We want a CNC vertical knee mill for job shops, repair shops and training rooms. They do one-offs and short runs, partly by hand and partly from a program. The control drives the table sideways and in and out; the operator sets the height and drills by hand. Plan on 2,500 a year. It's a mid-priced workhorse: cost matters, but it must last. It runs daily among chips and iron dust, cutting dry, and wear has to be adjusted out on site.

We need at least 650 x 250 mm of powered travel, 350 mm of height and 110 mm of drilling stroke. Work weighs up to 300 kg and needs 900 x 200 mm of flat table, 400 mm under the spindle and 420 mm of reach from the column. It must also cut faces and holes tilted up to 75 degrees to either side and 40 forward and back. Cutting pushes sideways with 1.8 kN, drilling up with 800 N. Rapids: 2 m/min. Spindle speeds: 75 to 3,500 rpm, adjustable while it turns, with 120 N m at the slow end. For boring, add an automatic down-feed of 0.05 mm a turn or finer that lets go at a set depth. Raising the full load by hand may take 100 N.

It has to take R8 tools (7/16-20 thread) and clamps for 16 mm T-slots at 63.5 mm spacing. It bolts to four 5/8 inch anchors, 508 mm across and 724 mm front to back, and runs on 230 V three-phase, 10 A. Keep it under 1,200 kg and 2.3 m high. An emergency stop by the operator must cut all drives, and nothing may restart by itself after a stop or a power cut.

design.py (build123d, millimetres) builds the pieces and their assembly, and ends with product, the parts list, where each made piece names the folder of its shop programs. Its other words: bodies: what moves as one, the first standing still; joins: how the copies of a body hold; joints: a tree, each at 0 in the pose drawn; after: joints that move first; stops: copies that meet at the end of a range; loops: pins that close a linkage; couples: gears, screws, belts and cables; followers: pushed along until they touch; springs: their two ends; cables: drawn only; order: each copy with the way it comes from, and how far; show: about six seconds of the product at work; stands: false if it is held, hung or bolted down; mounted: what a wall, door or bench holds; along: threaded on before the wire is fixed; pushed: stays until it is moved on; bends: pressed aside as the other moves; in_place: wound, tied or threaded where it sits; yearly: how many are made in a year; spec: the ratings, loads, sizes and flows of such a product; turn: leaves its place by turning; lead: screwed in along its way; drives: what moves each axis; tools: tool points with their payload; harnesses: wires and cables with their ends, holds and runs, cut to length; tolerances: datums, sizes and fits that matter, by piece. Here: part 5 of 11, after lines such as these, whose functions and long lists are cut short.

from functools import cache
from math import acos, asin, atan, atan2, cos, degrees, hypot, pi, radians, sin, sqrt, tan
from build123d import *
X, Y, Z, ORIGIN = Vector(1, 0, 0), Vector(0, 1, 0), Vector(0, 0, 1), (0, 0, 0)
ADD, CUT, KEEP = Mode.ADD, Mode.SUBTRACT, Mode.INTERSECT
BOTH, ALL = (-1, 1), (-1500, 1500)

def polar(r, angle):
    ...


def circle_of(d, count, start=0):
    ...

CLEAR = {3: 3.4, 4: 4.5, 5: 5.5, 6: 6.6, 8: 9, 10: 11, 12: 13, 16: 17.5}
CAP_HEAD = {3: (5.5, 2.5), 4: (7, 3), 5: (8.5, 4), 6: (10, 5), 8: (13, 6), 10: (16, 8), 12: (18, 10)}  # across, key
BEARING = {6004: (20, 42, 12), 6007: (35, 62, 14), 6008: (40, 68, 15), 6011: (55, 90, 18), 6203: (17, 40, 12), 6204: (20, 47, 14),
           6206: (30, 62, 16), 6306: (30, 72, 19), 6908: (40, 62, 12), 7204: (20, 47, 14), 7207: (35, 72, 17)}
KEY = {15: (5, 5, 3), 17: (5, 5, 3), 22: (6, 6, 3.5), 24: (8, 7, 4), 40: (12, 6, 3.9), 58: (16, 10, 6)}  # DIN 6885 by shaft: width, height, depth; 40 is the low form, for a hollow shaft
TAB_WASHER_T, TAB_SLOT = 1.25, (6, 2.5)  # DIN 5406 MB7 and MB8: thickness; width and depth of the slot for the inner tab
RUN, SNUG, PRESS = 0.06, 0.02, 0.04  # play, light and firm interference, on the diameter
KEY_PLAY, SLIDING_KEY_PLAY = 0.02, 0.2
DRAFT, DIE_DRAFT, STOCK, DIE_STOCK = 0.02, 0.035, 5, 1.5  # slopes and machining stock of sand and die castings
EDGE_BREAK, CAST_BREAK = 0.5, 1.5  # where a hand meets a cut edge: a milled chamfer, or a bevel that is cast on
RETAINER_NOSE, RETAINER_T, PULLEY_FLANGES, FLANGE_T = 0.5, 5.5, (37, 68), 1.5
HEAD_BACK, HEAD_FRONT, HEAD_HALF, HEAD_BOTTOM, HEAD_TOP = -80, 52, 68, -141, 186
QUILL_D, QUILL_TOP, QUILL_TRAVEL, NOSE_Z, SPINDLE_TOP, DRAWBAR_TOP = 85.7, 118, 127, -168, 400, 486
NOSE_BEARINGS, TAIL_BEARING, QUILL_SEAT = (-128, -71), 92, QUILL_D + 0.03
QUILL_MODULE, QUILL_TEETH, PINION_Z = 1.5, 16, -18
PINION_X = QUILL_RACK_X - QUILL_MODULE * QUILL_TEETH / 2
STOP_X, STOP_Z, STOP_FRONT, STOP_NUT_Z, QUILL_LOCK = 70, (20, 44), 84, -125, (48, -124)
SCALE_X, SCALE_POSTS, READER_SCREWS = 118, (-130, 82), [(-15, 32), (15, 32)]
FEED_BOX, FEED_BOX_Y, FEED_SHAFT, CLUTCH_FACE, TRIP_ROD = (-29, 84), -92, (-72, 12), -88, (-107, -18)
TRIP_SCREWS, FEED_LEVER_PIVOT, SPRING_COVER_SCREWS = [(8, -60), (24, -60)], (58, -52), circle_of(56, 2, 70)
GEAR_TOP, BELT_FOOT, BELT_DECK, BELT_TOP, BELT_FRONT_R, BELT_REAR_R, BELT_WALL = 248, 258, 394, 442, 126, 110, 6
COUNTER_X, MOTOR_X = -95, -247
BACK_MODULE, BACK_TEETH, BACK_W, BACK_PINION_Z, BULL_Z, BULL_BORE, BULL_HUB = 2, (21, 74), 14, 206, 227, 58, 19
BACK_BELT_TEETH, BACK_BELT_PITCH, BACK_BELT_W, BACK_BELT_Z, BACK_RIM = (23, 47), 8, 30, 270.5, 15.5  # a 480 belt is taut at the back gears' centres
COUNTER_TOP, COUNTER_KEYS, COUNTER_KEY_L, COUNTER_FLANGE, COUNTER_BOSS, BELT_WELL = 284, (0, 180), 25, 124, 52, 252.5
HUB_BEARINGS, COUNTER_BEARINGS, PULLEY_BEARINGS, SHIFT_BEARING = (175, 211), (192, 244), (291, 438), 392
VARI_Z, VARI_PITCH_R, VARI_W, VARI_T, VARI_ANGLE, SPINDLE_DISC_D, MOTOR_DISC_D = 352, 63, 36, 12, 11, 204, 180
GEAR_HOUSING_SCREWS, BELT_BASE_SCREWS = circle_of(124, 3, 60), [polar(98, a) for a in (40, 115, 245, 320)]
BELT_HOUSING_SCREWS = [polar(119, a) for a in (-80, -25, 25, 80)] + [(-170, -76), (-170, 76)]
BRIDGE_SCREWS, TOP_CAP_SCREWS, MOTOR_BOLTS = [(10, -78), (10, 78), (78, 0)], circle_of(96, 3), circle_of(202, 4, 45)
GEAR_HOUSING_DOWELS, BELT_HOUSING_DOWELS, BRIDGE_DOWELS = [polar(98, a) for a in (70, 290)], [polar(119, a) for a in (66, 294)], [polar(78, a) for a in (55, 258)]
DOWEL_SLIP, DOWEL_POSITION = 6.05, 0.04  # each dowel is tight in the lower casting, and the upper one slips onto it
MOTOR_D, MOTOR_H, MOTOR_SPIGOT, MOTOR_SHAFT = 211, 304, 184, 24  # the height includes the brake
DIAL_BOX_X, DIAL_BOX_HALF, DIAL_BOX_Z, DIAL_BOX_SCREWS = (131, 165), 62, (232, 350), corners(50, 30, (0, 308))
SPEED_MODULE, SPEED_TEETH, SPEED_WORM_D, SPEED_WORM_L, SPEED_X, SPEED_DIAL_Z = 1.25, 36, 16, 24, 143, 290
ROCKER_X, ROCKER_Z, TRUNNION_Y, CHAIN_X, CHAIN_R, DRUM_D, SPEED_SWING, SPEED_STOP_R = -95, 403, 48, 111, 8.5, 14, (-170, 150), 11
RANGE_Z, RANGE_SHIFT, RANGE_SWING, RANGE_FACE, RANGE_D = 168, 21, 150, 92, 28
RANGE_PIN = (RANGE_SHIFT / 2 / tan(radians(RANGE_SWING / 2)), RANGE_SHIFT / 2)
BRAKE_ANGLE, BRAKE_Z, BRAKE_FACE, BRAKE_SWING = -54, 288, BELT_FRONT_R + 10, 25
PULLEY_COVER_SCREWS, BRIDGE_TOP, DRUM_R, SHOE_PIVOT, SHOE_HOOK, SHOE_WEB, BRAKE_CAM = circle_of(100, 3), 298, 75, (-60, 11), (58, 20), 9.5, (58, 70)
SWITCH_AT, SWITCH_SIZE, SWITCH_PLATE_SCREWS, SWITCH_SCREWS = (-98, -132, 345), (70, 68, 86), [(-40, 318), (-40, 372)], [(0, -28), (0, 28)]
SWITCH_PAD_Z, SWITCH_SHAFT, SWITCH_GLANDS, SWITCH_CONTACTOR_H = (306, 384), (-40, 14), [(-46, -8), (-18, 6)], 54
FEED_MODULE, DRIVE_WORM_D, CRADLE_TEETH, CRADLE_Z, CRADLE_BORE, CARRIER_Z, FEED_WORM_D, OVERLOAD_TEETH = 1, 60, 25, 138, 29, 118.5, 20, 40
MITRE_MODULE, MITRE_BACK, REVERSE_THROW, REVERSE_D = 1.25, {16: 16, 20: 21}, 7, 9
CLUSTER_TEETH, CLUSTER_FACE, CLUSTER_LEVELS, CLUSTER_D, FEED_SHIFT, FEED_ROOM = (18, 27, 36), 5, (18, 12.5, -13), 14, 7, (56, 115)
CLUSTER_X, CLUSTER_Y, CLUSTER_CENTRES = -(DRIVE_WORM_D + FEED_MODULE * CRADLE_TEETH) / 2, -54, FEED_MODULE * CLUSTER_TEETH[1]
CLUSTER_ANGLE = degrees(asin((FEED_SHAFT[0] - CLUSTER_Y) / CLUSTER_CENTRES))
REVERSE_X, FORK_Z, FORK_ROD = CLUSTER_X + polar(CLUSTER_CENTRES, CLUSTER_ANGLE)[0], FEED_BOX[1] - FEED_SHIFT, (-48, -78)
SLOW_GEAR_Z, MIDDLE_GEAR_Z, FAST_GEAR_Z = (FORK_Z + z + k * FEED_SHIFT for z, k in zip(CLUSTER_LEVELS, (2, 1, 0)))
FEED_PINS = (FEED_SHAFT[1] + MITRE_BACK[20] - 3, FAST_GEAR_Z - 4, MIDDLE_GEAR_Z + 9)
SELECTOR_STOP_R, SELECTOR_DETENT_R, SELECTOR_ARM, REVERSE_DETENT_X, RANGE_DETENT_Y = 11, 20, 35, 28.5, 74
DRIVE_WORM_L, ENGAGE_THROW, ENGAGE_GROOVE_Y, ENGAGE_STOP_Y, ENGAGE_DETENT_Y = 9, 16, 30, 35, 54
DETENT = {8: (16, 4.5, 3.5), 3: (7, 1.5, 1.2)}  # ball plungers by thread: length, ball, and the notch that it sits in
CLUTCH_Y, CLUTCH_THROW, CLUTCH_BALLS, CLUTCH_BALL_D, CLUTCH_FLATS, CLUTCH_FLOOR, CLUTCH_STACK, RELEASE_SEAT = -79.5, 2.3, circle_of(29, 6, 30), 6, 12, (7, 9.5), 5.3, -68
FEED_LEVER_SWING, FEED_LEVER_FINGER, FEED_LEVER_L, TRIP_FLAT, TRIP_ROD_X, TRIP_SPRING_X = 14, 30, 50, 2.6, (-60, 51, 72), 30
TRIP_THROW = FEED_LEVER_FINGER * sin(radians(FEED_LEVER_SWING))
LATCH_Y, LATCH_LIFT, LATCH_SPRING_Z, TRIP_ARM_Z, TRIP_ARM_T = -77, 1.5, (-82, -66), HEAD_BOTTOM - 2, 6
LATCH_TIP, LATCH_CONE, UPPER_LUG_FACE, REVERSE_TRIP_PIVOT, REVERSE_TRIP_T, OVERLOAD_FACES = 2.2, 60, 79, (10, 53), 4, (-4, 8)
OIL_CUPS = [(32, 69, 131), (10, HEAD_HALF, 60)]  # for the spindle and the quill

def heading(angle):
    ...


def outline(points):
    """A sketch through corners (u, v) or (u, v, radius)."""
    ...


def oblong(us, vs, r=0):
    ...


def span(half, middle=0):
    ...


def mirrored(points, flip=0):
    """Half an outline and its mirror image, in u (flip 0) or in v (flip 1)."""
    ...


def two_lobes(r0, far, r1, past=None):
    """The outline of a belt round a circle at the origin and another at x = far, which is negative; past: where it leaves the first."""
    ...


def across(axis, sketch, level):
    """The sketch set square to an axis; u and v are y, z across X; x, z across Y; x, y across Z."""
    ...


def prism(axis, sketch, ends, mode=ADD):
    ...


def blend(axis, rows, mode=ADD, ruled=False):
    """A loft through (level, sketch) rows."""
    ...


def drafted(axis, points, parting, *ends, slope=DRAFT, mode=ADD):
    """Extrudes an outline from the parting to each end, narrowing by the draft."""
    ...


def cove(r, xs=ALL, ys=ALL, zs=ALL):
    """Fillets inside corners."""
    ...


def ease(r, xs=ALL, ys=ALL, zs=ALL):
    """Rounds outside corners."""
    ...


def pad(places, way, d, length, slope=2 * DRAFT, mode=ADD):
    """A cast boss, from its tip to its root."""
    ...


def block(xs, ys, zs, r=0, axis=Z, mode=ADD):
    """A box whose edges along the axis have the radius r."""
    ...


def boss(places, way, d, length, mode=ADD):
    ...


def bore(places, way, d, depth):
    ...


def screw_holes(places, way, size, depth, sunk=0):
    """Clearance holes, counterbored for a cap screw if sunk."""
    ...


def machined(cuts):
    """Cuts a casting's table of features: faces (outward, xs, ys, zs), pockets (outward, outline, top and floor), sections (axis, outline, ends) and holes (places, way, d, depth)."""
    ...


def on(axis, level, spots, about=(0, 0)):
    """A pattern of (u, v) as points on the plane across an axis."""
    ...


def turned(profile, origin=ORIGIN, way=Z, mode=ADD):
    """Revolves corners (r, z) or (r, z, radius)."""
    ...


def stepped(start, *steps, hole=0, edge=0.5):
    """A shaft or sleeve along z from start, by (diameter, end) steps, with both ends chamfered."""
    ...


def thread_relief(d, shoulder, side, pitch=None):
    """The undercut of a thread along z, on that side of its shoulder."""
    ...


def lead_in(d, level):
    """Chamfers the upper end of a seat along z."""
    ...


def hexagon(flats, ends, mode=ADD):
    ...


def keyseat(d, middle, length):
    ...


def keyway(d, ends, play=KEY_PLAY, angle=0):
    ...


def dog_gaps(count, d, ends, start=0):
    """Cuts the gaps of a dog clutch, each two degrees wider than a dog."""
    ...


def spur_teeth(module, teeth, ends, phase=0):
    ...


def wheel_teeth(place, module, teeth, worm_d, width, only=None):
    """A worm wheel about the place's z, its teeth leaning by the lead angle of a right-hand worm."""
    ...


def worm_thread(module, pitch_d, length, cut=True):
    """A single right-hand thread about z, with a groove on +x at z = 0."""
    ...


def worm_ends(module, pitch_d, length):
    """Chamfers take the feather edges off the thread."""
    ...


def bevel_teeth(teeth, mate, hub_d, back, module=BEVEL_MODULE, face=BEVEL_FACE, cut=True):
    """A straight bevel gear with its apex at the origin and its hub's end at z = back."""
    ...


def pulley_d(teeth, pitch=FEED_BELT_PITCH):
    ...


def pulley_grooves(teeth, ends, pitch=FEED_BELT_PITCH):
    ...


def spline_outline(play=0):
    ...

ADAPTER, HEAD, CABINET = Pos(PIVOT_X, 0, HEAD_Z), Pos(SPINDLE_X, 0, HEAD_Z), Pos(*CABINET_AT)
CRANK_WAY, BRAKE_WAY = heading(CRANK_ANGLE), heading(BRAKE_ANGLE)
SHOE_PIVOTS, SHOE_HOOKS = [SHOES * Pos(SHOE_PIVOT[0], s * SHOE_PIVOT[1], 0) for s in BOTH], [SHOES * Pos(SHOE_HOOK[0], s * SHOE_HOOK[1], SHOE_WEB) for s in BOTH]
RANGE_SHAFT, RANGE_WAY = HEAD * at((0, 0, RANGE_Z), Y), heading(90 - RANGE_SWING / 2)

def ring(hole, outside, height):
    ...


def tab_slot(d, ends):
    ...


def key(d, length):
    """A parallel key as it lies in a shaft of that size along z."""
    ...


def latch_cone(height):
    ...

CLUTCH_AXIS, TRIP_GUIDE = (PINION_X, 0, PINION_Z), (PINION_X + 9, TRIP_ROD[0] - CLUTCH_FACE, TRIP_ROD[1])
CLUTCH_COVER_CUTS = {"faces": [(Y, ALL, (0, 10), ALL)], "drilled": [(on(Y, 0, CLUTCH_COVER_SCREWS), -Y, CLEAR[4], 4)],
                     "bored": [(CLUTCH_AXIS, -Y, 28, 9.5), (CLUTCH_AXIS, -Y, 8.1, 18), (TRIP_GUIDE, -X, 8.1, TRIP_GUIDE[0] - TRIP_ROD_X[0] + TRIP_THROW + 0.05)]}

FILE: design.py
def clutch_cover_form():
    """As cast, parted on its back; origin on the housing's face, beside the spindle's axis."""
    with BuildPart() as guide:
        drafted(Y, oblong((PINION_X - 18, TRIP_GUIDE[0]), span(8.5, PINION_Z), 4), 0, TRIP_GUIDE[1] - 7.5, slope=DIE_DRAFT)
        fillet(guide.edges().group_by(Axis.Y)[0], 2.5)
    with BuildPart() as p:
        drafted(Y, oblong((HEAD_BACK + 2, 14), (-44, 40), 9), DIE_STOCK, -3, slope=DIE_DRAFT)
        drafted(Y, oblong((-61, 12), (-16, 38), 8), -2, -13, slope=0.25)
        ease(4, ys=span(0.1, -13))
        pad((PINION_X, -14, PINION_Z), Y, 36, 12)
        ease(2, ys=span(0.1, -14))
        cove(2, ys=span(0.1, -3))
        add(guide.part)
    return p.part


def make_clutch_cover():
    with BuildPart() as p:
        add(clutch_cover_form())
        machined(CLUTCH_COVER_CUTS)
    return p.part


TRIP_BOSS = (FEED_LEVER_PIVOT[0], TRIP_ROD[0] + 9, FEED_LEVER_PIVOT[1])
TRIP_BRACKET_CUTS = {
    "bored": [((TRIP_ROD_X[2], *TRIP_ROD), -X, 14, TRIP_ROD_X[2] - TRIP_SPRING_X), ((TRIP_BOSS[0], LATCH_Y, TRIP_BOSS[2] + 16), -Z, 10, TRIP_BOSS[2] + 16 - LATCH_SPRING_Z[0]),
              ((TRIP_BOSS[0] - 4.2, TRIP_ROD[0], TRIP_ROD[1] - 24), Z, 16, 21)],  # the last is the lever's window and stop
    "drilled": [((TRIP_SPRING_X, *TRIP_ROD), -X, 8.1, 5), ((TRIP_BOSS[0], LATCH_Y, LATCH_SPRING_Z[0]), -Z, 6.1, 5), (on(Y, -HEAD_HALF, TRIP_SCREWS), -Y, CLEAR[5], 7)],
    "reamed": [((TRIP_BOSS[0], -HEAD_HALF, TRIP_BOSS[2]), -Y, 16, -HEAD_HALF - TRIP_BOSS[1] + 2)],
}


def trip_bracket_form():
    """As cast; the wax parts through the lever's shaft."""
    (x, y, z), (rod_y, rod_z) = TRIP_BOSS, TRIP_ROD
    with BuildPart() as p:
        prism(Y, [(0, -69, 4), (x, -69), (x, -51), (0, -51, 4)], (-HEAD_HALF - 6, -HEAD_HALF))
        boss(TRIP_BOSS, Y, 26, -HEAD_HALF - y)
        boss((x, LATCH_Y, z), -Z, 16, z - LATCH_SPRING_Z[0] + 4)
        prism(X, [(y, z), (y + 14, z), (y + 14, z + 14), (rod_y + 12, rod_z), (y, rod_z)], span(7, x))
        turned([(0, TRIP_SPRING_X - 4), (9.5, TRIP_SPRING_X - 4, 1), (9.5, 39), (13, 41), (13, TRIP_ROD_X[2], 4), (0, TRIP_ROD_X[2])], (0, rod_y, rod_z), X)
    return p.part


def make_trip_bracket():
    with BuildPart() as p:
        add(trip_bracket_form())
        machined(TRIP_BRACKET_CUTS)
    return p.part


TRIP_RAMP, LATCH_POINT = degrees(atan2(CLUTCH_THROW, TRIP_THROW)), LATCH_TIP / 2 / tan(radians(LATCH_CONE / 2))
TRIP_RAMP_FOOT = 4 - TRIP_FLAT, PINION_X + 4 * tan(radians(TRIP_RAMP / 2))


def make_trip_rod():
    """Along z from the spindle's axis, its ramp toward +x."""
    (end, neck, head), (x, z) = TRIP_ROD_X, TRIP_RAMP_FOOT
    with BuildPart() as p:
        stepped(end, (8, neck), (14 - 2 * RUN, head))
        prism(Y, [(x, end), (x, z), (x + 3, z + 3 / tan(radians(TRIP_RAMP))), (x + 3, end)], span(5), CUT)
        bore((0, -8, FEED_LEVER_PIVOT[0]), Y, 7.5, 16)
    return p.part


def make_trip_shaft():
    """Along z from the head's middle plane; the trip plunger springs up into its countersink."""
    with BuildPart() as p:
        stepped(TRIP_ROD[0] - 8, (22, TRIP_BOSS[1] - 0.05), (16 - RUN, 0.05 - HEAD_HALF), (15.2, 1.05 - HEAD_HALF), (16 - RUN, 2.5 - HEAD_HALF))
        bore((-12, 0, TRIP_ROD[0]), X, 8, 24)
        turned([(0, -LATCH_POINT), (latch_cone(3), 3), (0, 3)], heading(FEED_LEVER_SWING) * (8 - LATCH_LIFT) + Z * LATCH_Y, heading(FEED_LEVER_SWING), CUT)
    return p.part


def make_feed_lever():
    """Origin on its shaft's axis; the ball end works the trip rod."""
    with BuildPart() as p:
        stepped(-FEED_LEVER_FINGER, (5.5, 6 - FEED_LEVER_FINGER), (7.5, -12), (8 + PRESS, 11), (8, FEED_LEVER_L))
        with Locations((0, 0, -FEED_LEVER_FINGER)):
            Sphere((7.5 - RUN) / 2)
    return p.part


@cache
def make_shoulder_screw():
    with BuildPart() as p:
        stepped(-11, (6, 0), (8, 10), (13, 15.5))
        hexagon(4, (12, 16), CUT)
    return p.part


def make_feed_shaft():
    """From the spindle's axis forward; its end takes the fine-feed handwheel, which this machine runs without."""
    with BuildPart() as p:
        stepped(-74, (REVERSE_D - RUN, REVERSE_X + MITRE_BACK[20] + 0.05), (12, REVERSE_DETENT_X - 3.5), (20, HEAD_FRONT - 20.05), (12 - RUN, HEAD_FRONT + 46))
        bore((0, 0, REVERSE_X - 2 * REVERSE_THROW), Z, 5.1, 140)
        bore((0, 0, REVERSE_DETENT_X), X, 3, 11)
        block(span(1.53), span(6), span(REVERSE_THROW + 1.5, REVERSE_X), 1.5, Y, CUT)
        cross_hole(PINION_X)
    return p.part


def cross_hole(z):
    bore((0, -12, z), Y, 3, 24)


REVERSE_NOTCHES, REVERSE_KNOB_X = [span(DETENT[3][2] / 2, REVERSE_DETENT_X + k * REVERSE_THROW) for k in (-1, 0, 1)], HEAD_FRONT + 54


def make_reversing_rod():
    with BuildPart() as p:
        stepped(REVERSE_X - 5, (5, REVERSE_KNOB_X + 8))
        for ends in REVERSE_NOTCHES:
            turned(oblong((2, 3), ends), mode=CUT)
        cross_hole(REVERSE_X)
    return p.part


def make_reversing_knob():
    with BuildPart() as p:
        stepped(0, (10, 8), hole=5)
    return p.part


@cache
def make_reversing_hub():
    """From the mitres' apex; the reversing rod's pin slides into its notch."""
    with BuildPart() as p:
        stepped(REVERSE_THROW - 2, (12 + SNUG, MITRE_BACK[20]), hole=REVERSE_D, edge=0.3)
        block(span(1.7), span(7), (0, REVERSE_THROW + 2), mode=CUT)
    return p.part


@cache
def mitre_gear(teeth, hole, pinned=False):
    with BuildPart() as p:
        bevel_teeth(teeth, teeth, teeth - 2, MITRE_BACK[teeth], MITRE_MODULE, teeth / 4)
        bore(ORIGIN, Z, hole, MITRE_BACK[teeth])
        if pinned:
            cross_hole(FEED_PINS[0] - FEED_SHAFT[1])
    return p.part


def make_feed_worm(cut=True):
    with BuildPart() as p:
        worm_thread(FEED_MODULE, FEED_WORM_D, 18, cut)
        worm_ends(FEED_MODULE, FEED_WORM_D, 18)
        boss(ORIGIN, Z, 14, 9.9)
        bore((0, 0, -9), Z, REVERSE_D, 20)
        cross_hole(0)
    return p.part


def make_overload_wheel():
    middle = sum(OVERLOAD_FACES) / 2
    with BuildPart() as p:
        wheel_teeth(Pos(Z=middle) * Rot(Z=degrees(2 * middle / FEED_WORM_D / OVERLOAD_TEETH)), FEED_MODULE, OVERLOAD_TEETH, FEED_WORM_D, OVERLOAD_FACES[1] - OVERLOAD_FACES[0])
        boss(ORIGIN, Z, 26, 10.95)
        bore((0, 0, -4), Z, 16, 15)
        bore(on(Z, -4, CLUTCH_BALLS), Z, 5, 3)
    return p.part


def make_clutch_ring():
    """Origin in its face; it slides on the flats of the pinion's end."""
    with BuildPart() as p:
        stepped(0, (38, 7.5), (26, 16.5), hole=CLEAR[3])
        prism(Z, CLUTCH_POCKET, (0, CLUTCH_FLOOR[0]), CUT)
        bore((0, 0, CLUTCH_FLOOR[1]), Z, 20.2, 8)
        bore(on(Z, 0, CLUTCH_BALLS[1::2]), Z, CLUTCH_BALL_D, CLUTCH_BALL_D / 2 + 0.5)
    return p.part


CLUTCH_POCKET = oblong(span((CLUTCH_FLATS + RUN) / 2), span(8.5), 3.5)


def make_clutch_plunger():
    """A screw from inside the clutch ring draws it on the disc springs."""
    seat, nose = CLUTCH_FLOOR[1] + CLUTCH_STACK, CLUTCH_Y - TRIP_ROD[0] - 4 + TRIP_FLAT
    with BuildPart() as p:
        turned([(0, seat - 3.5), (4, seat - 3.5), (4, seat), (10, seat), (10, seat + 2), (4, seat + 2), (4, nose, 4), (0, nose)])
        bore((0, 0, seat - 3.5), Z, 3, 9)
    return p.part


WORM_GROOVE, WORM_FOOT = (CARRIER_Z - CRADLE_Z - 1.85, CARRIER_Z - CRADLE_Z), CARRIER_Z - CRADLE_Z - 5


def make_feed_drive_worm(cut=True):
    """Its bearing lies between a shoulder and a retaining ring."""
    with BuildPart() as p:
        worm_thread(FEED_MODULE, DRIVE_WORM_D, DRIVE_WORM_L, cut)
        worm_ends(FEED_MODULE, DRIVE_WORM_D, DRIVE_WORM_L)
        stepped(WORM_FOOT, (40, WORM_GROOVE[0]), (HUB_RING[0], WORM_GROOVE[1]), (40 + SNUG, WORM_GROOVE[1] + BEARING[6908][2]), (46, 0))
        prism(Z, spline_outline(RUN), (WORM_FOOT, 5), CUT)
    return p.part


CARRIER_D, CARRIER_H = QUILL_SEAT + 0.06, BEARING[6908][2] + 2
CARRIER_WELL, CARRIER_DRAIN = ((*polar(r, degrees(acos(2 * OIL_CUPS[0][0] / QUILL_SEAT))), CARRIER_H) for r in (39.5, 36.5))


def make_worm_carrier():
    with BuildPart() as p:
        stepped(0, (CARRIER_D, CARRIER_H), hole=56)
        bore(ORIGIN, Z, BEARING[6908][1] - SNUG, BEARING[6908][2])
        block((-50, -29), span(40), (5, CARRIER_H), mode=CUT)
        # The spindle's oil cup runs into this well, which drips into the quill's top
        bore(CARRIER_WELL, -Z, 12, 9)
        bore(CARRIER_DRAIN, -Z, 4, CARRIER_H)
    return p.part


CRADLE_FLAT, CRADLE_BUSH_Y, ENGAGE_GROOVE = 5, (CLUSTER_Y + MITRE_BACK[16] + 0.05, -22), span(2.55, ENGAGE_GROOVE_Y)
WHEEL_BORE = Face(Wire.make_circle(6)) & outline(oblong((-7, CRADLE_FLAT + 0.03), span(7)))


def drive_wheel_hub():
    stepped(0, (18 - RUN, ENGAGE_GROOVE[0]), (15, ENGAGE_GROOVE[1]), (18 - RUN, ENGAGE_GROOVE_Y + 6))


def make_feed_drive_wheel():
    """It slides out of the worm on the flat of its shaft."""
    with BuildPart() as p:
        wheel_teeth(Pos(), FEED_MODULE, CRADLE_TEETH, DRIVE_WORM_D, 8)
        drive_wheel_hub()
        prism(Z, WHEEL_BORE, (-4, ENGAGE_GROOVE_Y + 6), CUT)
    return p.part


ENGAGE_SLOT = oblong(span(3.05), (ENGAGE_STOP_Y - ENGAGE_THROW - 3.05, ENGAGE_STOP_Y + 3.05), 3.05)
ENGAGE_NOTCHES = [(-CRADLE_BORE / 2, 0, ENGAGE_DETENT_Y - k * ENGAGE_THROW) for k in (0, 1)]


def make_engage_knob():
    with BuildPart() as p:
        stepped(15, (CRADLE_BORE - RUN, HEAD_HALF + 2), (16, HEAD_HALF + 14), (CRADLE_BORE - RUN, HEAD_HALF + 20), edge=1)
        bore(ORIGIN, Z, 18, 46)
        bore((0, 0, ENGAGE_GROOVE_Y), X, 5, 15)
        prism(X, ENGAGE_SLOT, (-15, -12), CUT)
        bore(ENGAGE_NOTCHES, X, DETENT[8][2], 2)
    return p.part


def make_cradle_shaft():
    with BuildPart() as p:
        stepped(CLUSTER_Y + 8, (8 + SNUG, CLUSTER_Y + MITRE_BACK[16]), (12 - RUN, CRADLE_BUSH_Y[1] + 0.05), (16, -18), (12 - RUN, 44))
        block((CRADLE_FLAT, 7), span(6), (-6, 44), mode=CUT)
    return p.part


def make_cradle_bush():
    with BuildPart() as p:
        stepped(CRADLE_BUSH_Y[0], (22.5 + PRESS, CRADLE_BUSH_Y[1]), hole=12)
    return p.part


def make_cluster_shaft():
    """Origin level with the fork; the cluster slides on its flat."""
    foot, neck = FEED_ROOM[0] - 5.5 - FORK_Z, CRADLE_Z - MITRE_BACK[16] - FORK_Z
    with BuildPart() as p:
        stepped(foot, (8 - RUN, neck), (8 + SNUG, neck + 8))
        block((3, 5), span(4), (foot, FEED_ROOM[1] - FORK_Z), mode=CUT)
    return p.part

def make_cluster_sleeve():
    ends = (CLUSTER_LEVELS[2], CLUSTER_LEVELS[0] + CLUSTER_FACE)
    with BuildPart() as p:
        stepped(ends[0], (CLUSTER_D + PRESS, ends[1]))
        spur_teeth(FEED_MODULE, CLUSTER_TEETH[0], (CLUSTER_LEVELS[0], ends[1]))
        prism(Z, Face(Wire.make_circle(4)) & outline(oblong((-5, 3.03), span(5))), ends, CUT)
    return p.part


def change_gear(teeth, hole, hub_d=0, hub=0, pin=None, phase=0):
    """Its teeth stand on z = 0; hub: where its hub ends."""
    with BuildPart() as p:
        spur_teeth(FEED_MODULE, teeth, (0, CLUSTER_FACE), phase)
        if hub:
            boss((0, 0, min(hub, 0)), Z, hub_d, abs(hub))
        if hub > 0:
            lead_in(hub_d, hub)
        bore((0, 0, -20), Z, hole, 40)
        if pin:
            cross_hole(pin)
    return p.part


def facing_cluster(teeth):
    return CLUSTER_ANGLE + 180 + 180 / teeth


def make_large_cluster_gear():
    return change_gear(CLUSTER_TEETH[2], CLUSTER_D, 22, -CLUSTER_LEVELS[2] - 2.55)


def make_middle_cluster_gear():
    return change_gear(CLUSTER_TEETH[1], CLUSTER_D, 22, 2.55 - CLUSTER_LEVELS[1])


def make_fast_feed_gear():
    return change_gear(CLUSTER_TEETH[0], 8, CLUSTER_D, FEED_ROOM[0] + 0.05 - FAST_GEAR_Z, FEED_PINS[1] - FAST_GEAR_Z, facing_cluster(CLUSTER_TEETH[0]))


def make_middle_feed_gear():
    return change_gear(CLUSTER_TEETH[1], 8, CLUSTER_D + PRESS, SLOW_GEAR_Z + CLUSTER_FACE - MIDDLE_GEAR_Z, FEED_PINS[2] - MIDDLE_GEAR_Z, facing_cluster(CLUSTER_TEETH[1]))


def make_slow_feed_gear():
    return change_gear(CLUSTER_TEETH[2], CLUSTER_D, phase=facing_cluster(CLUSTER_TEETH[2]))


def make_feed_spindle():
    with BuildPart() as p:
        stepped(FEED_SHAFT[1] + 10, (8 - RUN, FEED_BOX[1] + 39))
        for z in FEED_PINS:
            cross_hole(z)
    return p.part


FORK_FACE = FEED_BOX_Y + 6
FORK_OUTLINE = [(FORK_ROD[0] - 7, FORK_FACE, 2), (FEED_BOX[0] + 2, FORK_FACE, 2), (CLUSTER_X + 11, CLUSTER_Y + 11, 9), (CLUSTER_X - 11, CLUSTER_Y + 11, 9)]
FORK_SLOT = oblong((FEED_BOX[0] - FEED_SHIFT - 5, FEED_BOX[0] + 8), span(2.03), 2)


def make_feed_fork():
    with BuildPart() as p:
        prism(Z, FORK_OUTLINE, span(4.5))
        for s in BOTH:
            block(ALL, (FORK_FACE + 15, 0), sorted((s * 2.5, s * 5)), mode=CUT)
        prism(Y, FORK_SLOT, (FORK_FACE, FORK_FACE + 7), CUT)
        bore((CLUSTER_X, CLUSTER_Y, -3), Z, CLUSTER_D + 0.1, 6)
        bore((*FORK_ROD, -5), Z, 6.1, 10)
    return p.part


def make_feed_bush():
    with BuildPart() as p:
        stepped(-20, (24, 0), (38, 9), hole=12, edge=1)
        thread_relief(24, 0, -1, 1.5)
        bore(on(Z, 9, circle_of(27, 2)), -Z, 4, 5)
    return p.part


def scale_post(foot):
    with BuildPart() as p:
        block(span(11), span(11), (0, SCALE_X - foot))
        screw_holes(ORIGIN, Z, 5, SCALE_X)
    return p.part


def make_lower_scale_post():
    return scale_post(STOP_FRONT + 4)


def make_upper_scale_post():
    return scale_post(HEAD_FRONT)


def make_scale_bar():
    with BuildPart() as p:
        block((0, 4), span(10), (SCALE_POSTS[0] - 11, SCALE_POSTS[1] + 11))
        screw_holes([(0, 0, z) for z in SCALE_POSTS], X, 5, 4)
    return p.part


def make_scale_reader():
    with BuildPart() as p:
        block((12, 32), (-20, 112), (-18, 44), 4, X)
        block((-8, 12), span(20), STOP_Z)
        block((-0.05, 4.05), span(10.05), STOP_Z, mode=CUT)
        block((31, 32), (22, 102), (8, 36), 2, X, CUT)
        for y, z in [(-2, 32), (-2, 18), (-2, 4), (40, -6), (62, -6), (84, -6)]:
            block((32, 33.5), span(7, y), span(4, z), 2, X)
        screw_holes(on(X, 32, READER_SCREWS), -X, 4, 40, 26)
    return p.part


def make_reader_block():
    with BuildPart() as p:
        block((STOP_FRONT, SCALE_X - 8), span(20), STOP_Z)
        screw_holes(on(X, STOP_FRONT, READER_SCREWS), X, 4, 30)
    return p.part


# ---------------------------------------------------------------- Upper head

GEAR_FLOOR, GEAR_WALL, SLEEVE_D, SLEEVE_SKIRT, DOG_Z, DOGS = 204, 7, 76, 2.5, (250, 254), 6


NIPPLE_AT, NIPPLE_WAY = Vector(0, 106, 228), Vector(0, *polar(1, -15))  # greases the back gear
GEAR_HOUSING_CUTS = {
    "faces": [(Z, ALL, ALL, (GEAR_TOP, 300)), (-Z, ALL, ALL, (100, HEAD_TOP - 3))],
    "drilled": [(on(Z, GEAR_FLOOR - 10, GEAR_HOUSING_SCREWS), -Z, CLEAR[10], 12)],
    "bored": [((0, 0, GEAR_FLOOR), -Z, SLEEVE_D, 22), ((COUNTER_X, 0, GEAR_FLOOR), -Z, *BEARING[6203][1:]), ((COUNTER_X, 0, COUNTER_BEARINGS[0]), -Z, 30, 1.5),
              (on(Z, GEAR_FLOOR, GEAR_HOUSING_SCREWS), -Z, CAP_HEAD[10][0] + 1, 10)],
    "reamed": [(on(Z, GEAR_TOP, GEAR_HOUSING_DOWELS), -Z, 6, 10)],
    "tapped": [(on(Z, GEAR_TOP, BELT_BASE_SCREWS), -Z, 6, 16)],
}


def gear_housing_form():
    """As cast, parted on the rim."""
    foot, rim = HEAD_TOP + 12, GEAR_TOP + DIE_STOCK
    with BuildPart() as room:
        blend(Z, [(GEAR_FLOOR, two_lobes(100 - GEAR_WALL, COUNTER_X, 60 - GEAR_WALL)), (rim, two_lobes(112 - GEAR_WALL, COUNTER_X, 76 - GEAR_WALL))], ruled=True)
        for x, y in BELT_BASE_SCREWS + GEAR_HOUSING_DOWELS:
            boss_outline = [(*tuple(Vector(u, v).rotate(Axis.Z, degrees(atan2(y, x))))[:2], 5) for u, v, _ in oblong((hypot(x, y) - 6, 120), span(6))]
            drafted(Z, boss_outline, rim, GEAR_FLOOR, slope=-DIE_DRAFT, mode=CUT)
        ease(3, zs=(0, rim - 1))
    with BuildPart() as p:
        blend(Z, [(foot, two_lobes(98, COUNTER_X, 58)), (rim, two_lobes(112, COUNTER_X, 76))], ruled=True)
        ease(5, zs=span(1, foot))
        blend(Z, [(HEAD_TOP - DIE_STOCK, two_lobes(73.5, COUNTER_X, 27.5)), (foot, two_lobes(74, COUNTER_X, 28))], ruled=True)
        cove(5)
        pad((0, 0, HEAD_TOP - 3 - DIE_STOCK), Z, 88, 4)
        add(room.part, mode=CUT)
        pad((0, 0, HEAD_TOP), Z, SLEEVE_D - 5, 24, DIE_DRAFT, CUT)
    return p.part


def make_gear_housing():
    with BuildPart() as p:
        add(gear_housing_form())
        machined(GEAR_HOUSING_CUTS)
        turned(oblong((QUILL_D / 2, 130), (HEAD_TOP - 5, HEAD_TOP)), mode=CUT)
        bore(NIPPLE_AT + NIPPLE_WAY, -NIPPLE_WAY, 6, GEAR_WALL + 2)
    return p.part


def make_grease_nipple():
    """DIN 71412 A; its taper thread seats short of the hexagon."""
    with BuildPart() as p:
        turned([(1, -4.5), (3, -4.5), (3, 4), (2.3, 6), (3.25, 7.5), (2.2, 10.5), (1, 10.5)])
        hexagon(7, (1, 4))
        bore(ORIGIN, Z, 2, 5)
    return p.part


def make_bearing_sleeve():
    low, high = HUB_BEARINGS[0], HUB_BEARINGS[1] + BEARING[6908][2]
    with BuildPart() as p:
        stepped(low - SLEEVE_SKIRT, (SLEEVE_D - RUN, high), hole=56)
        bore((0, 0, low), -Z, 64, SLEEVE_SKIRT)
        bore([(0, 0, z) for z in HUB_BEARINGS], Z, BEARING[6908][1] - SNUG, BEARING[6908][2])
        block(span(30), (33.5, 40), span(3.03, RANGE_Z + RANGE_PIN[1]), mode=CUT)
    return p.part


def make_hub_spacer():
    return ring(40.05, 46, HUB_BEARINGS[1] - HUB_BEARINGS[0] - BEARING[6908][2])


HUB_SEATS = [(40, HUB_BEARINGS[0] + 3, BULL_Z - 4), (BULL_BORE + 1.5 * PRESS, BULL_Z, BULL_Z + BULL_HUB)]  # of the bearings and the bull gear
HUB_FOOT, BULL_KEY = HUB_BEARINGS[0] - TAB_WASHER_T - 9, oblong(span(KEY[BULL_BORE][0] / 2), span(10, BULL_Z + 7.5), 2.5)
HUB_TAB_SLOT = (HUB_FOOT - 4, HUB_SEATS[0][1])


def spline_hub_body(stock=0):
    (seat, thread_end, shoulder), (gear_seat, collar, top) = HUB_SEATS
    stepped(HUB_FOOT, (seat, thread_end), (seat + 2 * stock, shoulder), (46, shoulder + 1), (66, collar), (gear_seat + 2 * stock, top), (45, DOG_Z[1]), hole=30)
    thread_relief(40, HUB_SEATS[0][1], -1, 1.5)


def make_spline_hub():
    with BuildPart() as p:
        spline_hub_body()
        boss((0, 0, 200), Z, 32, 48)
        prism(Z, spline_outline(RUN), (199, 249), CUT)
        dog_gaps(DOGS, 40, DOG_Z)
        prism(X, BULL_KEY, (BULL_BORE / 2 - KEY[BULL_BORE][2], BULL_BORE), CUT)
        tab_slot(HUB_SEATS[0][0], HUB_TAB_SLOT)
    return p.part


def make_bull_gear():
    with BuildPart() as p:
        spur_teeth(BACK_MODULE, BACK_TEETH[1], (0, BACK_W))
        stepped(BACK_W, (80, BULL_HUB), edge=0)
        bore(ORIGIN, Z, BULL_BORE, BULL_HUB)
        keyway(BULL_BORE, (0, BULL_HUB))
    return p.part


def make_bull_gear_key():
    """As it lies in the spline hub; its corners are fitted to the closed seat."""
    _, height, depth = KEY[BULL_BORE]
    with BuildPart() as p:
        prism(X, BULL_KEY, (BULL_BORE / 2 - depth, BULL_BORE / 2 - depth + height))
    return p.part


NEUTRAL_SHIFT = (DOG_Z[1] - DOG_Z[0] + BULL_Z - BACK_PINION_Z - BACK_W) / 2  # the dogs have parted, and the bull gear is still over its pinion
NEUTRAL_SWING = RANGE_SWING / 2 - degrees(asin((RANGE_PIN[1] - NEUTRAL_SHIFT) / hypot(*RANGE_PIN)))
RANGE_STATIONS = (0, NEUTRAL_SWING, RANGE_SWING)  # direct, neutral and back gear
RANGE_NOTCHES = [heading(180 - a) for a in RANGE_STATIONS]


def range_shaft_body():
    stepped(34, (RANGE_D - RUN, RANGE_FACE - 11.1), (RANGE_D - 5, RANGE_FACE - 4.9), (RANGE_D - RUN, RANGE_FACE + 20))


def make_range_shaft():
    """Along z from the spindle's axis; the off-centre pin lifts the bearing sleeve."""
    with BuildPart() as p:
        range_shaft_body()
        bore((0, 0, 34), Z, RANGE_D, 10)
        boss((RANGE_PIN[0], -RANGE_PIN[1], 34), Z, 6, 11)
        bore(RANGE_WAY * -5 + Z * (RANGE_FACE + 12), RANGE_WAY, 8, 20)
        for way in RANGE_NOTCHES:
            bore(way * (RANGE_D / 2 - 2) + Z * RANGE_DETENT_Y, way, DETENT[8][2], 3)
    return p.part


def make_countershaft():
    low, high = COUNTER_BEARINGS
    with BuildPart() as p:
        stepped(low, (17, low + BEARING[6203][2]), (23, high), (17, COUNTER_TOP))
        spur_teeth(BACK_MODULE, BACK_TEETH[0], (BACK_PINION_Z, BACK_PINION_Z + BACK_W), 180)
        add([Rot(Z=a) * Pos(Z=BACK_BELT_Z) * key(17, COUNTER_KEY_L) for a in COUNTER_KEYS], mode=CUT)
        bore((0, 0, COUNTER_TOP), -Z, 8, 18)
    return p.part


COUNTER_HUB, COUNTER_RECESS = COUNTER_BEARINGS[1] + BEARING[6203][2] - BACK_BELT_Z, BELT_FOOT + 1.5 - BACK_BELT_Z


def make_counter_pulley():
    """Cupped over its bearing's boss; its flange carries the belt, and the pulley hub's keeps it down."""
    low, top, cup = -BACK_RIM - FLANGE_T, COUNTER_TOP - BACK_BELT_Z, COUNTER_BOSS / 2 + 4
    with BuildPart() as p:
        stepped(low, (COUNTER_FLANGE, -BACK_RIM), (pulley_d(BACK_BELT_TEETH[1], BACK_BELT_PITCH), BACK_RIM), hole=17, edge=0)
        turned([(0, low), (cup, low), (cup, COUNTER_RECESS), (12, COUNTER_RECESS), (12, COUNTER_HUB), (0, COUNTER_HUB)], mode=CUT)
        bore((0, 0, top), Z, 30, BACK_RIM)
        pulley_grooves(BACK_BELT_TEETH[1], span(BACK_RIM), BACK_BELT_PITCH)
        for angle in COUNTER_KEYS:
            keyway(17, (COUNTER_HUB, top), angle=angle)
    return p.part


BELT_BASE_CUTS = {
    "faces": [(Z, ALL, ALL, (BELT_FOOT, 300)), (-Z, ALL, ALL, (200, GEAR_TOP))],
    "drilled": [(on(Z, BELT_FOOT, BELT_BASE_SCREWS + BELT_HOUSING_SCREWS), -Z, CLEAR[6], 13)],
    "bored": [((COUNTER_X, 0, GEAR_TOP), Z, BEARING[6203][1] - SNUG, BACK_BELT_Z + COUNTER_HUB - GEAR_TOP), ((COUNTER_X, 0, GEAR_TOP), Z, 32, 10.5), (on(Z, BELT_FOOT, BELT_BASE_SCREWS), -Z, CAP_HEAD[6][0] + 1, 6)],
    "reamed": [(on(Z, BELT_FOOT, GEAR_HOUSING_DOWELS), -Z, DOWEL_SLIP, 13), (on(Z, BELT_FOOT, BELT_HOUSING_DOWELS + BRIDGE_DOWELS), -Z, 6, 13)],
    "tapped": [(on(Z, BELT_FOOT, BRIDGE_SCREWS), -Z, 6, 14), (on(Z, BELT_FOOT, PULLEY_COVER_SCREWS, (MOTOR_X, 0)), -Z, 4, 13)],
}


def belt_base_rim(z):
    out = 4 - (z - GEAR_TOP + DIE_STOCK) * DIE_DRAFT
    return two_lobes(BELT_FRONT_R + out, MOTOR_X, 62 + out)


def belt_base_form():
    """As cast, parted on its underside."""
    low, high = GEAR_TOP - DIE_STOCK, BELT_FOOT + DIE_STOCK
    with BuildPart() as p:
        blend(Z, [(z, belt_base_rim(z)) for z in (low, high)], ruled=True)
        for x, d in ((0, 62), (MOTOR_X, 83)):
            pad((x, 0, low), Z, d, high - low, mode=CUT)
        with BuildPart(mode=CUT):  # the toothed belt's well
            blend(Z, [(z, two_lobes(38 + out, COUNTER_X, COUNTER_FLANGE / 2 + 3 + out)) for z, out in ((BELT_WELL, 0), (high, 1))], ruled=True)
            pad((COUNTER_X, 0, high), -Z, COUNTER_BOSS, high - BELT_WELL, 0.2, CUT)
        cove(1.5, zs=span(0.1, BELT_WELL))
    return p.part


def make_belt_housing_base():
    with BuildPart() as p:
        add(belt_base_form())
        machined(BELT_BASE_CUTS)
        faces = p.faces().sort_by(Axis.Z)
        chamfer([edge for face in (faces[0], faces[-1]) for edge in face.outer_wire().edges()], EDGE_BREAK)
    return p.part


def make_motor_pulley_cover():
    with BuildPart() as p:
        turned([(42, 0), (58, 0), (58, 10, 3), (0, 10), (0, 6), (42, 6)])
        screw_holes(on(Z, 10, PULLEY_COVER_SCREWS), -Z, 4, 10, 5)
    return p.part


BRAKE_CAP_CUTS = {
    "faces": [(-Z, ALL, ALL, (200, BELT_FOOT))],
    "drilled": [(on(Z, BRIDGE_TOP, BRIDGE_SCREWS), -Z, CLEAR[6], BRIDGE_TOP - BELT_FOOT + 1)],
    "bored": [((0, 0, PULLEY_BEARINGS[0] + BEARING[6008][2]), -Z, BEARING[6008][1] - SNUG, BEARING[6008][2]), (on(Z, BRIDGE_TOP, BRIDGE_SCREWS), -Z, CAP_HEAD[6][0] + 1, 9)],
    "reamed": [(on(Z, BELT_FOOT, BRIDGE_DOWELS), Z, DOWEL_SLIP, 10)],
    "tapped": [([s.position - HEAD.position for s in SHOE_PIVOTS], -Z, 6, 17)],
}


def brake_cap_form():
    """As cast, parted under the plate."""
    low, top = PULLEY_BEARINGS[0] - 3, PULLEY_BEARINGS[0] + BEARING[6008][2]
    notch = [(*tuple(Vector(u, v).rotate(Axis.Z, BRAKE_ANGLE))[:2], r) for u, v, r in oblong((BRAKE_CAM[0] - 4, 100), span(17), 4)]
    with BuildPart() as p:
        pad((0, 0, BRIDGE_TOP), -Z, 174, BRIDGE_TOP - low)
        pad((0, 0, top), -Z, 84, top - BRIDGE_TOP)
        pad(on(Z, BELT_FOOT - DIE_STOCK, BRIDGE_SCREWS + BRIDGE_DOWELS), Z, 14, low - BELT_FOOT + DIE_STOCK)
        cove(2, zs=span(0.1, BRIDGE_TOP))
        pad((0, 0, low), Z, 60, top - low, mode=CUT)
        drafted(Z, notch, low, BRIDGE_TOP, slope=-DIE_DRAFT, mode=CUT)
    return p.part


def make_brake_bearing_cap():
    with BuildPart() as p:
        add(brake_cap_form())
        machined(BRAKE_CAP_CUTS)
    return p.part


CAM_FLAT, SHOE_R, SHOE_H, SHOE_TOE, LINING_ARC = 3, 70, 22, BRAKE_Z - 6 - BRIDGE_TOP, 124


def brake_shoe_form(side):
    """As cast, parted under the web; the cam lies on +x."""
    with BuildPart() as p:
        turned([(52, 0), (SHOE_R, 0), (SHOE_R - SHOE_H * DIE_DRAFT, SHOE_H), (64.5, SHOE_H), (64, SHOE_WEB, 2), (52.5, SHOE_WEB)])
        drafted(Z, oblong(span(80), sorted((side * 2, side * 80))), 0, SHOE_H, slope=DIE_DRAFT, mode=KEEP)
        drafted(Z, oblong(span(80), span(28)), SHOE_WEB, SHOE_H, slope=-DIE_DRAFT, mode=CUT)
        drafted(Z, oblong((BRAKE_CAM[0], BRAKE_CAM[1] - 2), sorted((side * 2, side * 12))), 0, SHOE_TOE, slope=DIE_DRAFT)
    return p.part


def brake_shoe(side):
    with BuildPart() as p:
        add(brake_shoe_form(side))
        block((0, DRUM_R), span(CAM_FLAT + 0.02), (SHOE_TOE, SHOE_H), mode=CUT)
        bore((SHOE_PIVOT[0], side * SHOE_PIVOT[1], 0), Z, 8.1, SHOE_WEB)
        bore((SHOE_HOOK[0], side * SHOE_HOOK[1], 0), Z, 3, SHOE_WEB)
    return p.part


@cache
def make_brake_lining():
    """About +x; ground on its shoe, it stands 1 off the drum."""
    section = [(SHOE_R - 6 * DIE_DRAFT, 6), (DRUM_R - 1, 6), (DRUM_R - 1, SHOE_H), (SHOE_R - SHOE_H * DIE_DRAFT, SHOE_H)]
    with BuildPart() as p:
        revolve(Rot(Z=-LINING_ARC / 2) * (Plane.XZ * outline(section)), Axis.Z, LINING_ARC)
    return p.part


def make_left_brake_shoe():
    return brake_shoe(-1)


def make_right_brake_shoe():
    return brake_shoe(1)


SPINDLE_KEYS, MOTOR_KEY_Z, MOTOR_SHAFT_END, SLIDING_DISC_BACK = ((322, 32), (385, 63)), 340, 268, 316  # middle and length; heights


HUB_RING, HUB_GROOVE = (37.5, 46, 1.75), (424, 425.85)  # DIN 471, 40: it keeps the sliding disc on when the belt is off


def make_pulley_hub():
    (low, high), rim = PULLEY_BEARINGS, span(BACK_RIM, BACK_BELT_Z)
    with BuildPart() as p:
        stepped(DOG_Z[0], (50, rim[0]), (pulley_d(BACK_BELT_TEETH[0], BACK_BELT_PITCH), rim[1]), (64, rim[1] + 1), (47, low), (40, high), (35, high + BEARING[6007][2]), hole=29)
        pulley_grooves(BACK_BELT_TEETH[0], rim, BACK_BELT_PITCH)
        dog_gaps(DOGS, 40, (DOG_Z[0], DOG_Z[1] + 0.2), 180 / DOGS)
        lead_in(40, high)
        turned(oblong((HUB_RING[0] / 2, 21), HUB_GROOVE), mode=CUT)
        for middle, length in SPINDLE_KEYS:
            keyseat(40, middle, length)
    return p.part


def cone_height(r):
    return VARI_W / 2 + (r - VARI_PITCH_R) * tan(radians(VARI_ANGLE))


BUSH_WALL, SPINDLE_DISC_HUB, MOTOR_DISC_HUB = 1, SHIFT_BEARING + BEARING[6011][2] - VARI_Z, VARI_Z - SLIDING_DISC_BACK + 14


def cone_disc(d, shaft, back, fit):
    """Origin in the belt's middle plane; back: the outline of its other side, from the rim inward; fit: the bore less the shaft."""
    root = shaft / 2 + 5
    profile = [(0, cone_height(root)), (root, cone_height(root)), (d / 2, cone_height(d / 2)), (d / 2, cone_height(d / 2) + 5, 1), *back, (0, back[-1][1])]
    with BuildPart() as p:
        turned(profile)
        bore(ORIGIN, Z, shaft + fit, 70)
        keyway(shaft, (0, 70), SLIDING_KEY_PLAY if fit > 0 else KEY_PLAY)
    return p.part


def disc_bush(shaft, end):
    """The liner of a sliding disc, slit for the key."""
    with BuildPart() as p:
        stepped(cone_height(shaft / 2 + 5), (shaft + 2 * BUSH_WALL + 2 * PRESS, end), hole=shaft + 0.1, edge=0.2)
        keyway(shaft, (0, end), SLIDING_KEY_PLAY)
    return p.part


DRUM_HUB = VARI_Z - PULLEY_BEARINGS[0] - BEARING[6008][2]
DRUM_LIP, DRUM_FLOOR, DRUM_RECESS = 49, 30, [(24.5, 55), (25.5, 26, 3), (DRUM_R - 4, 26, 3), (DRUM_R - 3, 55)]  # where the boring starts and ends, and the recess as cast


def make_fixed_spindle_disc():
    """Its back is the brake's drum."""
    with BuildPart() as p:
        add(cone_disc(SPINDLE_DISC_D, 40, [(DRUM_R + 7, 31, 2), (DRUM_R + 7, DRUM_LIP), (40, DRUM_LIP), (40, DRUM_HUB)], -PRESS))
        turned(DRUM_RECESS, mode=CUT)
        turned(oblong((DRUM_R - 8, DRUM_R), (DRUM_FLOOR, DRUM_LIP)), mode=CUT)
    return p.part


def make_sliding_spindle_disc():
    seat = SHIFT_BEARING - VARI_Z
    return cone_disc(SPINDLE_DISC_D, 40, [(32, 31, 3), (32, seat), (27.5, seat), (27.5, SPINDLE_DISC_HUB)], 2 * BUSH_WALL)


def make_spindle_disc_bush():
    return disc_bush(40, SPINDLE_DISC_HUB)


def make_fixed_motor_disc():
    return cone_disc(MOTOR_DISC_D, MOTOR_SHAFT, [(24, 29, 3), (24, 35)], -SNUG)


def make_sliding_motor_disc():
    seat = VARI_Z - SLIDING_DISC_BACK
    return cone_disc(MOTOR_DISC_D, MOTOR_SHAFT, [(35, 29, 3), (35, seat), (24, seat), (24, MOTOR_DISC_HUB)], 2 * BUSH_WALL)


def make_motor_disc_bush():
    return disc_bush(MOTOR_SHAFT, MOTOR_DISC_HUB)


def make_spring_collar():
    with BuildPart() as p:
        stepped(-6, (70, 0), (48, 8), hole=CLEAR[8])
        bore(ORIGIN, Z, MOTOR_SHAFT, 8)
    return p.part


def make_vari_belt():
    section = mirrored([(r, cone_height(r)) for r in (VARI_PITCH_R + 3 - VARI_T, VARI_PITCH_R + 3)], 1)
    with BuildPart() as p:
        for s, x in ((-1, 0), (1, MOTOR_X)):
            side = [(s * r, z) for r, z in section]
            prism(X, side, (MOTOR_X, 0))
            revolve(across(X, side, x), Axis((x, 0, 0), Z), 180)
    return p.part


def make_shift_housing():
    with BuildPart() as p:
        stepped(SHIFT_BEARING, (104, SHIFT_BEARING + BEARING[6011][2] + 4), hole=78)
        bore((0, 0, SHIFT_BEARING), Z, BEARING[6011][1] - PRESS, BEARING[6011][2])
        for s in BOTH:
            block(span(30), sorted((s * (TRUNNION_Y - 0.1), s * 54)), span(2.53, ROCKER_Z), mode=CUT)
    return p.part


def make_speed_change_plate(drilled=True):
    with BuildPart() as p:
        prism(Z, mirrored([(ROCKER_X - 6, -8), (ROCKER_X + 14, -8, 5), (-36, -66, 50), (30, -66, 60), (CHAIN_X + 5, -13, 3)], 1), span(5))
        bore((0, 0, -5), Z, 112, 10)
        if drilled:
            bore((ROCKER_X, -8, 0), Y, 6.1, 16)
            bore((0, -66, 0), Y, 5, 132)
            bore((CHAIN_X, CHAIN_R, -5), Z, 4, 10)
    return p.part


def make_chain_stud():
    with BuildPart() as p:
        stepped(-5, (4, 6), edge=0.3)
        hexagon(7, (5, 8))
    return p.part


BRAKE_MOUTH, SWITCH_FACE, BELT_VENTS = BRAKE_WAY * BRAKE_FACE + Z * BRAKE_Z, SWITCH_AT[1] + 4, range(-220, -139, 20)
VENT_Z = (310, 370)
VENT_BOX = (BELT_VENTS[0] - 6, BELT_VENTS[-1] + 6), (BELT_REAR_R + 1, BELT_FRONT_R), (VENT_Z[0] - 2, VENT_Z[1] + 2)
BELT_HOUSING_CUTS = {
    "faces": [(-Z, ALL, ALL, (200, BELT_FOOT)), (Z, span(60), span(60), (BELT_TOP, 500)), (Z, (-400, MOTOR_X + 112), ALL, (BELT_DECK, 500)), (X, (DIAL_BOX_X[0], 200), ALL, ALL),
              (-Y, (-60, -20), (-200, SWITCH_FACE), ALL)],
    "pockets": [(Y, oblong(span(4, x), VENT_Z, 4), (130, 100)) for x in BELT_VENTS],
    "drilled": [((ROCKER_X, 122, ROCKER_Z), -Y, 12, 18)],
    "bored": [((0, 0, BELT_TOP), -Z, 76, 14), ((MOTOR_X, 0, BELT_DECK), -Z, MOTOR_SPIGOT, 15), (BRAKE_MOUTH + BRAKE_WAY * 4, -BRAKE_WAY, 32, 4)],
    "reamed": [(BRAKE_MOUTH, -BRAKE_WAY, 12, 20), ((DIAL_BOX_X[0], 0, SPEED_DIAL_Z), -X, DRUM_D, 14), ((ROCKER_X, 22, ROCKER_Z), -Y, 6, 20), ((ROCKER_X, -8, ROCKER_Z), -Y, 6, 16),
               (on(Z, BELT_FOOT, BELT_HOUSING_DOWELS), Z, DOWEL_SLIP, 10)],
    "tapped": [(on(Z, BELT_FOOT, BELT_HOUSING_SCREWS), Z, 6, 15), (on(Z, BELT_TOP, TOP_CAP_SCREWS), -Z, 6, 16), (on(Z, BELT_DECK, MOTOR_BOLTS, (MOTOR_X, 0)), -Z, 8, 18),
               (BRAKE_MOUTH - BRAKE_WAY * 5 + Z * 15, -Z, 5, 13), (on(Y, SWITCH_FACE, SWITCH_PLATE_SCREWS), Y, 6, 16), (on(X, DIAL_BOX_X[0], DIAL_BOX_SCREWS), -X, 5, 12)],
}


def belt_roof(under):
    """What lies over the deck, the slope and the top, from so far under their faces."""
    return [(MOTOR_X - 130, BELT_DECK - under), (-132 + under / 3, BELT_DECK - under, 10), (-78 + under / 3, BELT_TOP - under, 30), (140, BELT_TOP - under), (140, 500), (MOTOR_X - 130, 500)]


def belt_walls(under):
    """Levels and outlines so far under the walls' faces; the parting lies level with the brake's shaft."""
    return [(z, two_lobes(BELT_FRONT_R - under - abs(z - BRAKE_Z) * DRAFT, MOTOR_X, r - under, 2.7))
            for z, r in ((BELT_FOOT - 3, 60 - under / 2), (BRAKE_Z + under / 2, BELT_REAR_R + 3), (BELT_TOP, BELT_REAR_R))]


def belt_housing_form():
    """The outside as cast."""
    front, low = BELT_FRONT_R, BELT_FOOT - 3
    with BuildPart() as panel:  # for the name
        turned([(100, BRAKE_Z), (front + 1.5, BRAKE_Z), (front - 1.2, 424), (100, 424)])
        drafted(Z, oblong((0, 140), span(DIAL_BOX_HALF)), BRAKE_Z, 424, mode=KEEP)
    with BuildPart() as p:
        blend(Z, belt_walls(0), ruled=True)
        prism(Y, belt_roof(0), span(140), CUT)
        ease(9, zs=(BELT_DECK - 1, BELT_TOP + 1))
        add(panel.part)
        pad((0, 0, BELT_TOP + 2), -Z, 112, 3)
        turned([(0, 2), (BELT_REAR_R - CAST_BREAK - 2, 2), (BELT_REAR_R, -CAST_BREAK), (BELT_REAR_R + 10 * DRAFT, -8), (0, -8)], (MOTOR_X, 0, BELT_DECK))
        drafted(Z, oblong((90, DIAL_BOX_X[0] + 3), span(DIAL_BOX_HALF + 1)), BRAKE_Z, low, DIAL_BOX_Z[1])
        drafted(Z, oblong(span(12, SWITCH_PLATE_SCREWS[0][0]), (SWITCH_FACE - 4, -110), 4), *SWITCH_PAD_Z)
        turned([(0, 3), (14, 2), (14, -16), (0, -16)], BRAKE_MOUTH, BRAKE_WAY)
    return p.part


def belt_housing_core():
    with BuildPart() as p:
        blend(Z, belt_walls(BELT_WALL), ruled=True)
        prism(Y, belt_roof(BELT_WALL + 1), span(140), CUT)
        ease(4, zs=(BELT_DECK - 10, BELT_TOP))
        bore(on(Z, BELT_FOOT - 3, BELT_HOUSING_SCREWS + BELT_HOUSING_DOWELS), Z, 14, 25)
        pad((0, 0, BELT_TOP - 12), Z, 108, 12, 1.5, CUT)
        bore(on(Z, BELT_DECK, MOTOR_BOLTS, (MOTOR_X, 0)), -Z, 16, 14)
        for s in BOTH:
            prism(Y, [(ROCKER_X + x, ROCKER_Z + z) for x, z in ((-8, -8), (8, -8), (8, 30), (-8, 30))], (s * 8.5, s * 22), CUT)
        for x, d, top in ((0, 70, BELT_TOP), (MOTOR_X, MOTOR_SPIGOT - 6, BELT_DECK)):
            boss((x, 0, top + 2), -Z, d, 16)
    return p.part
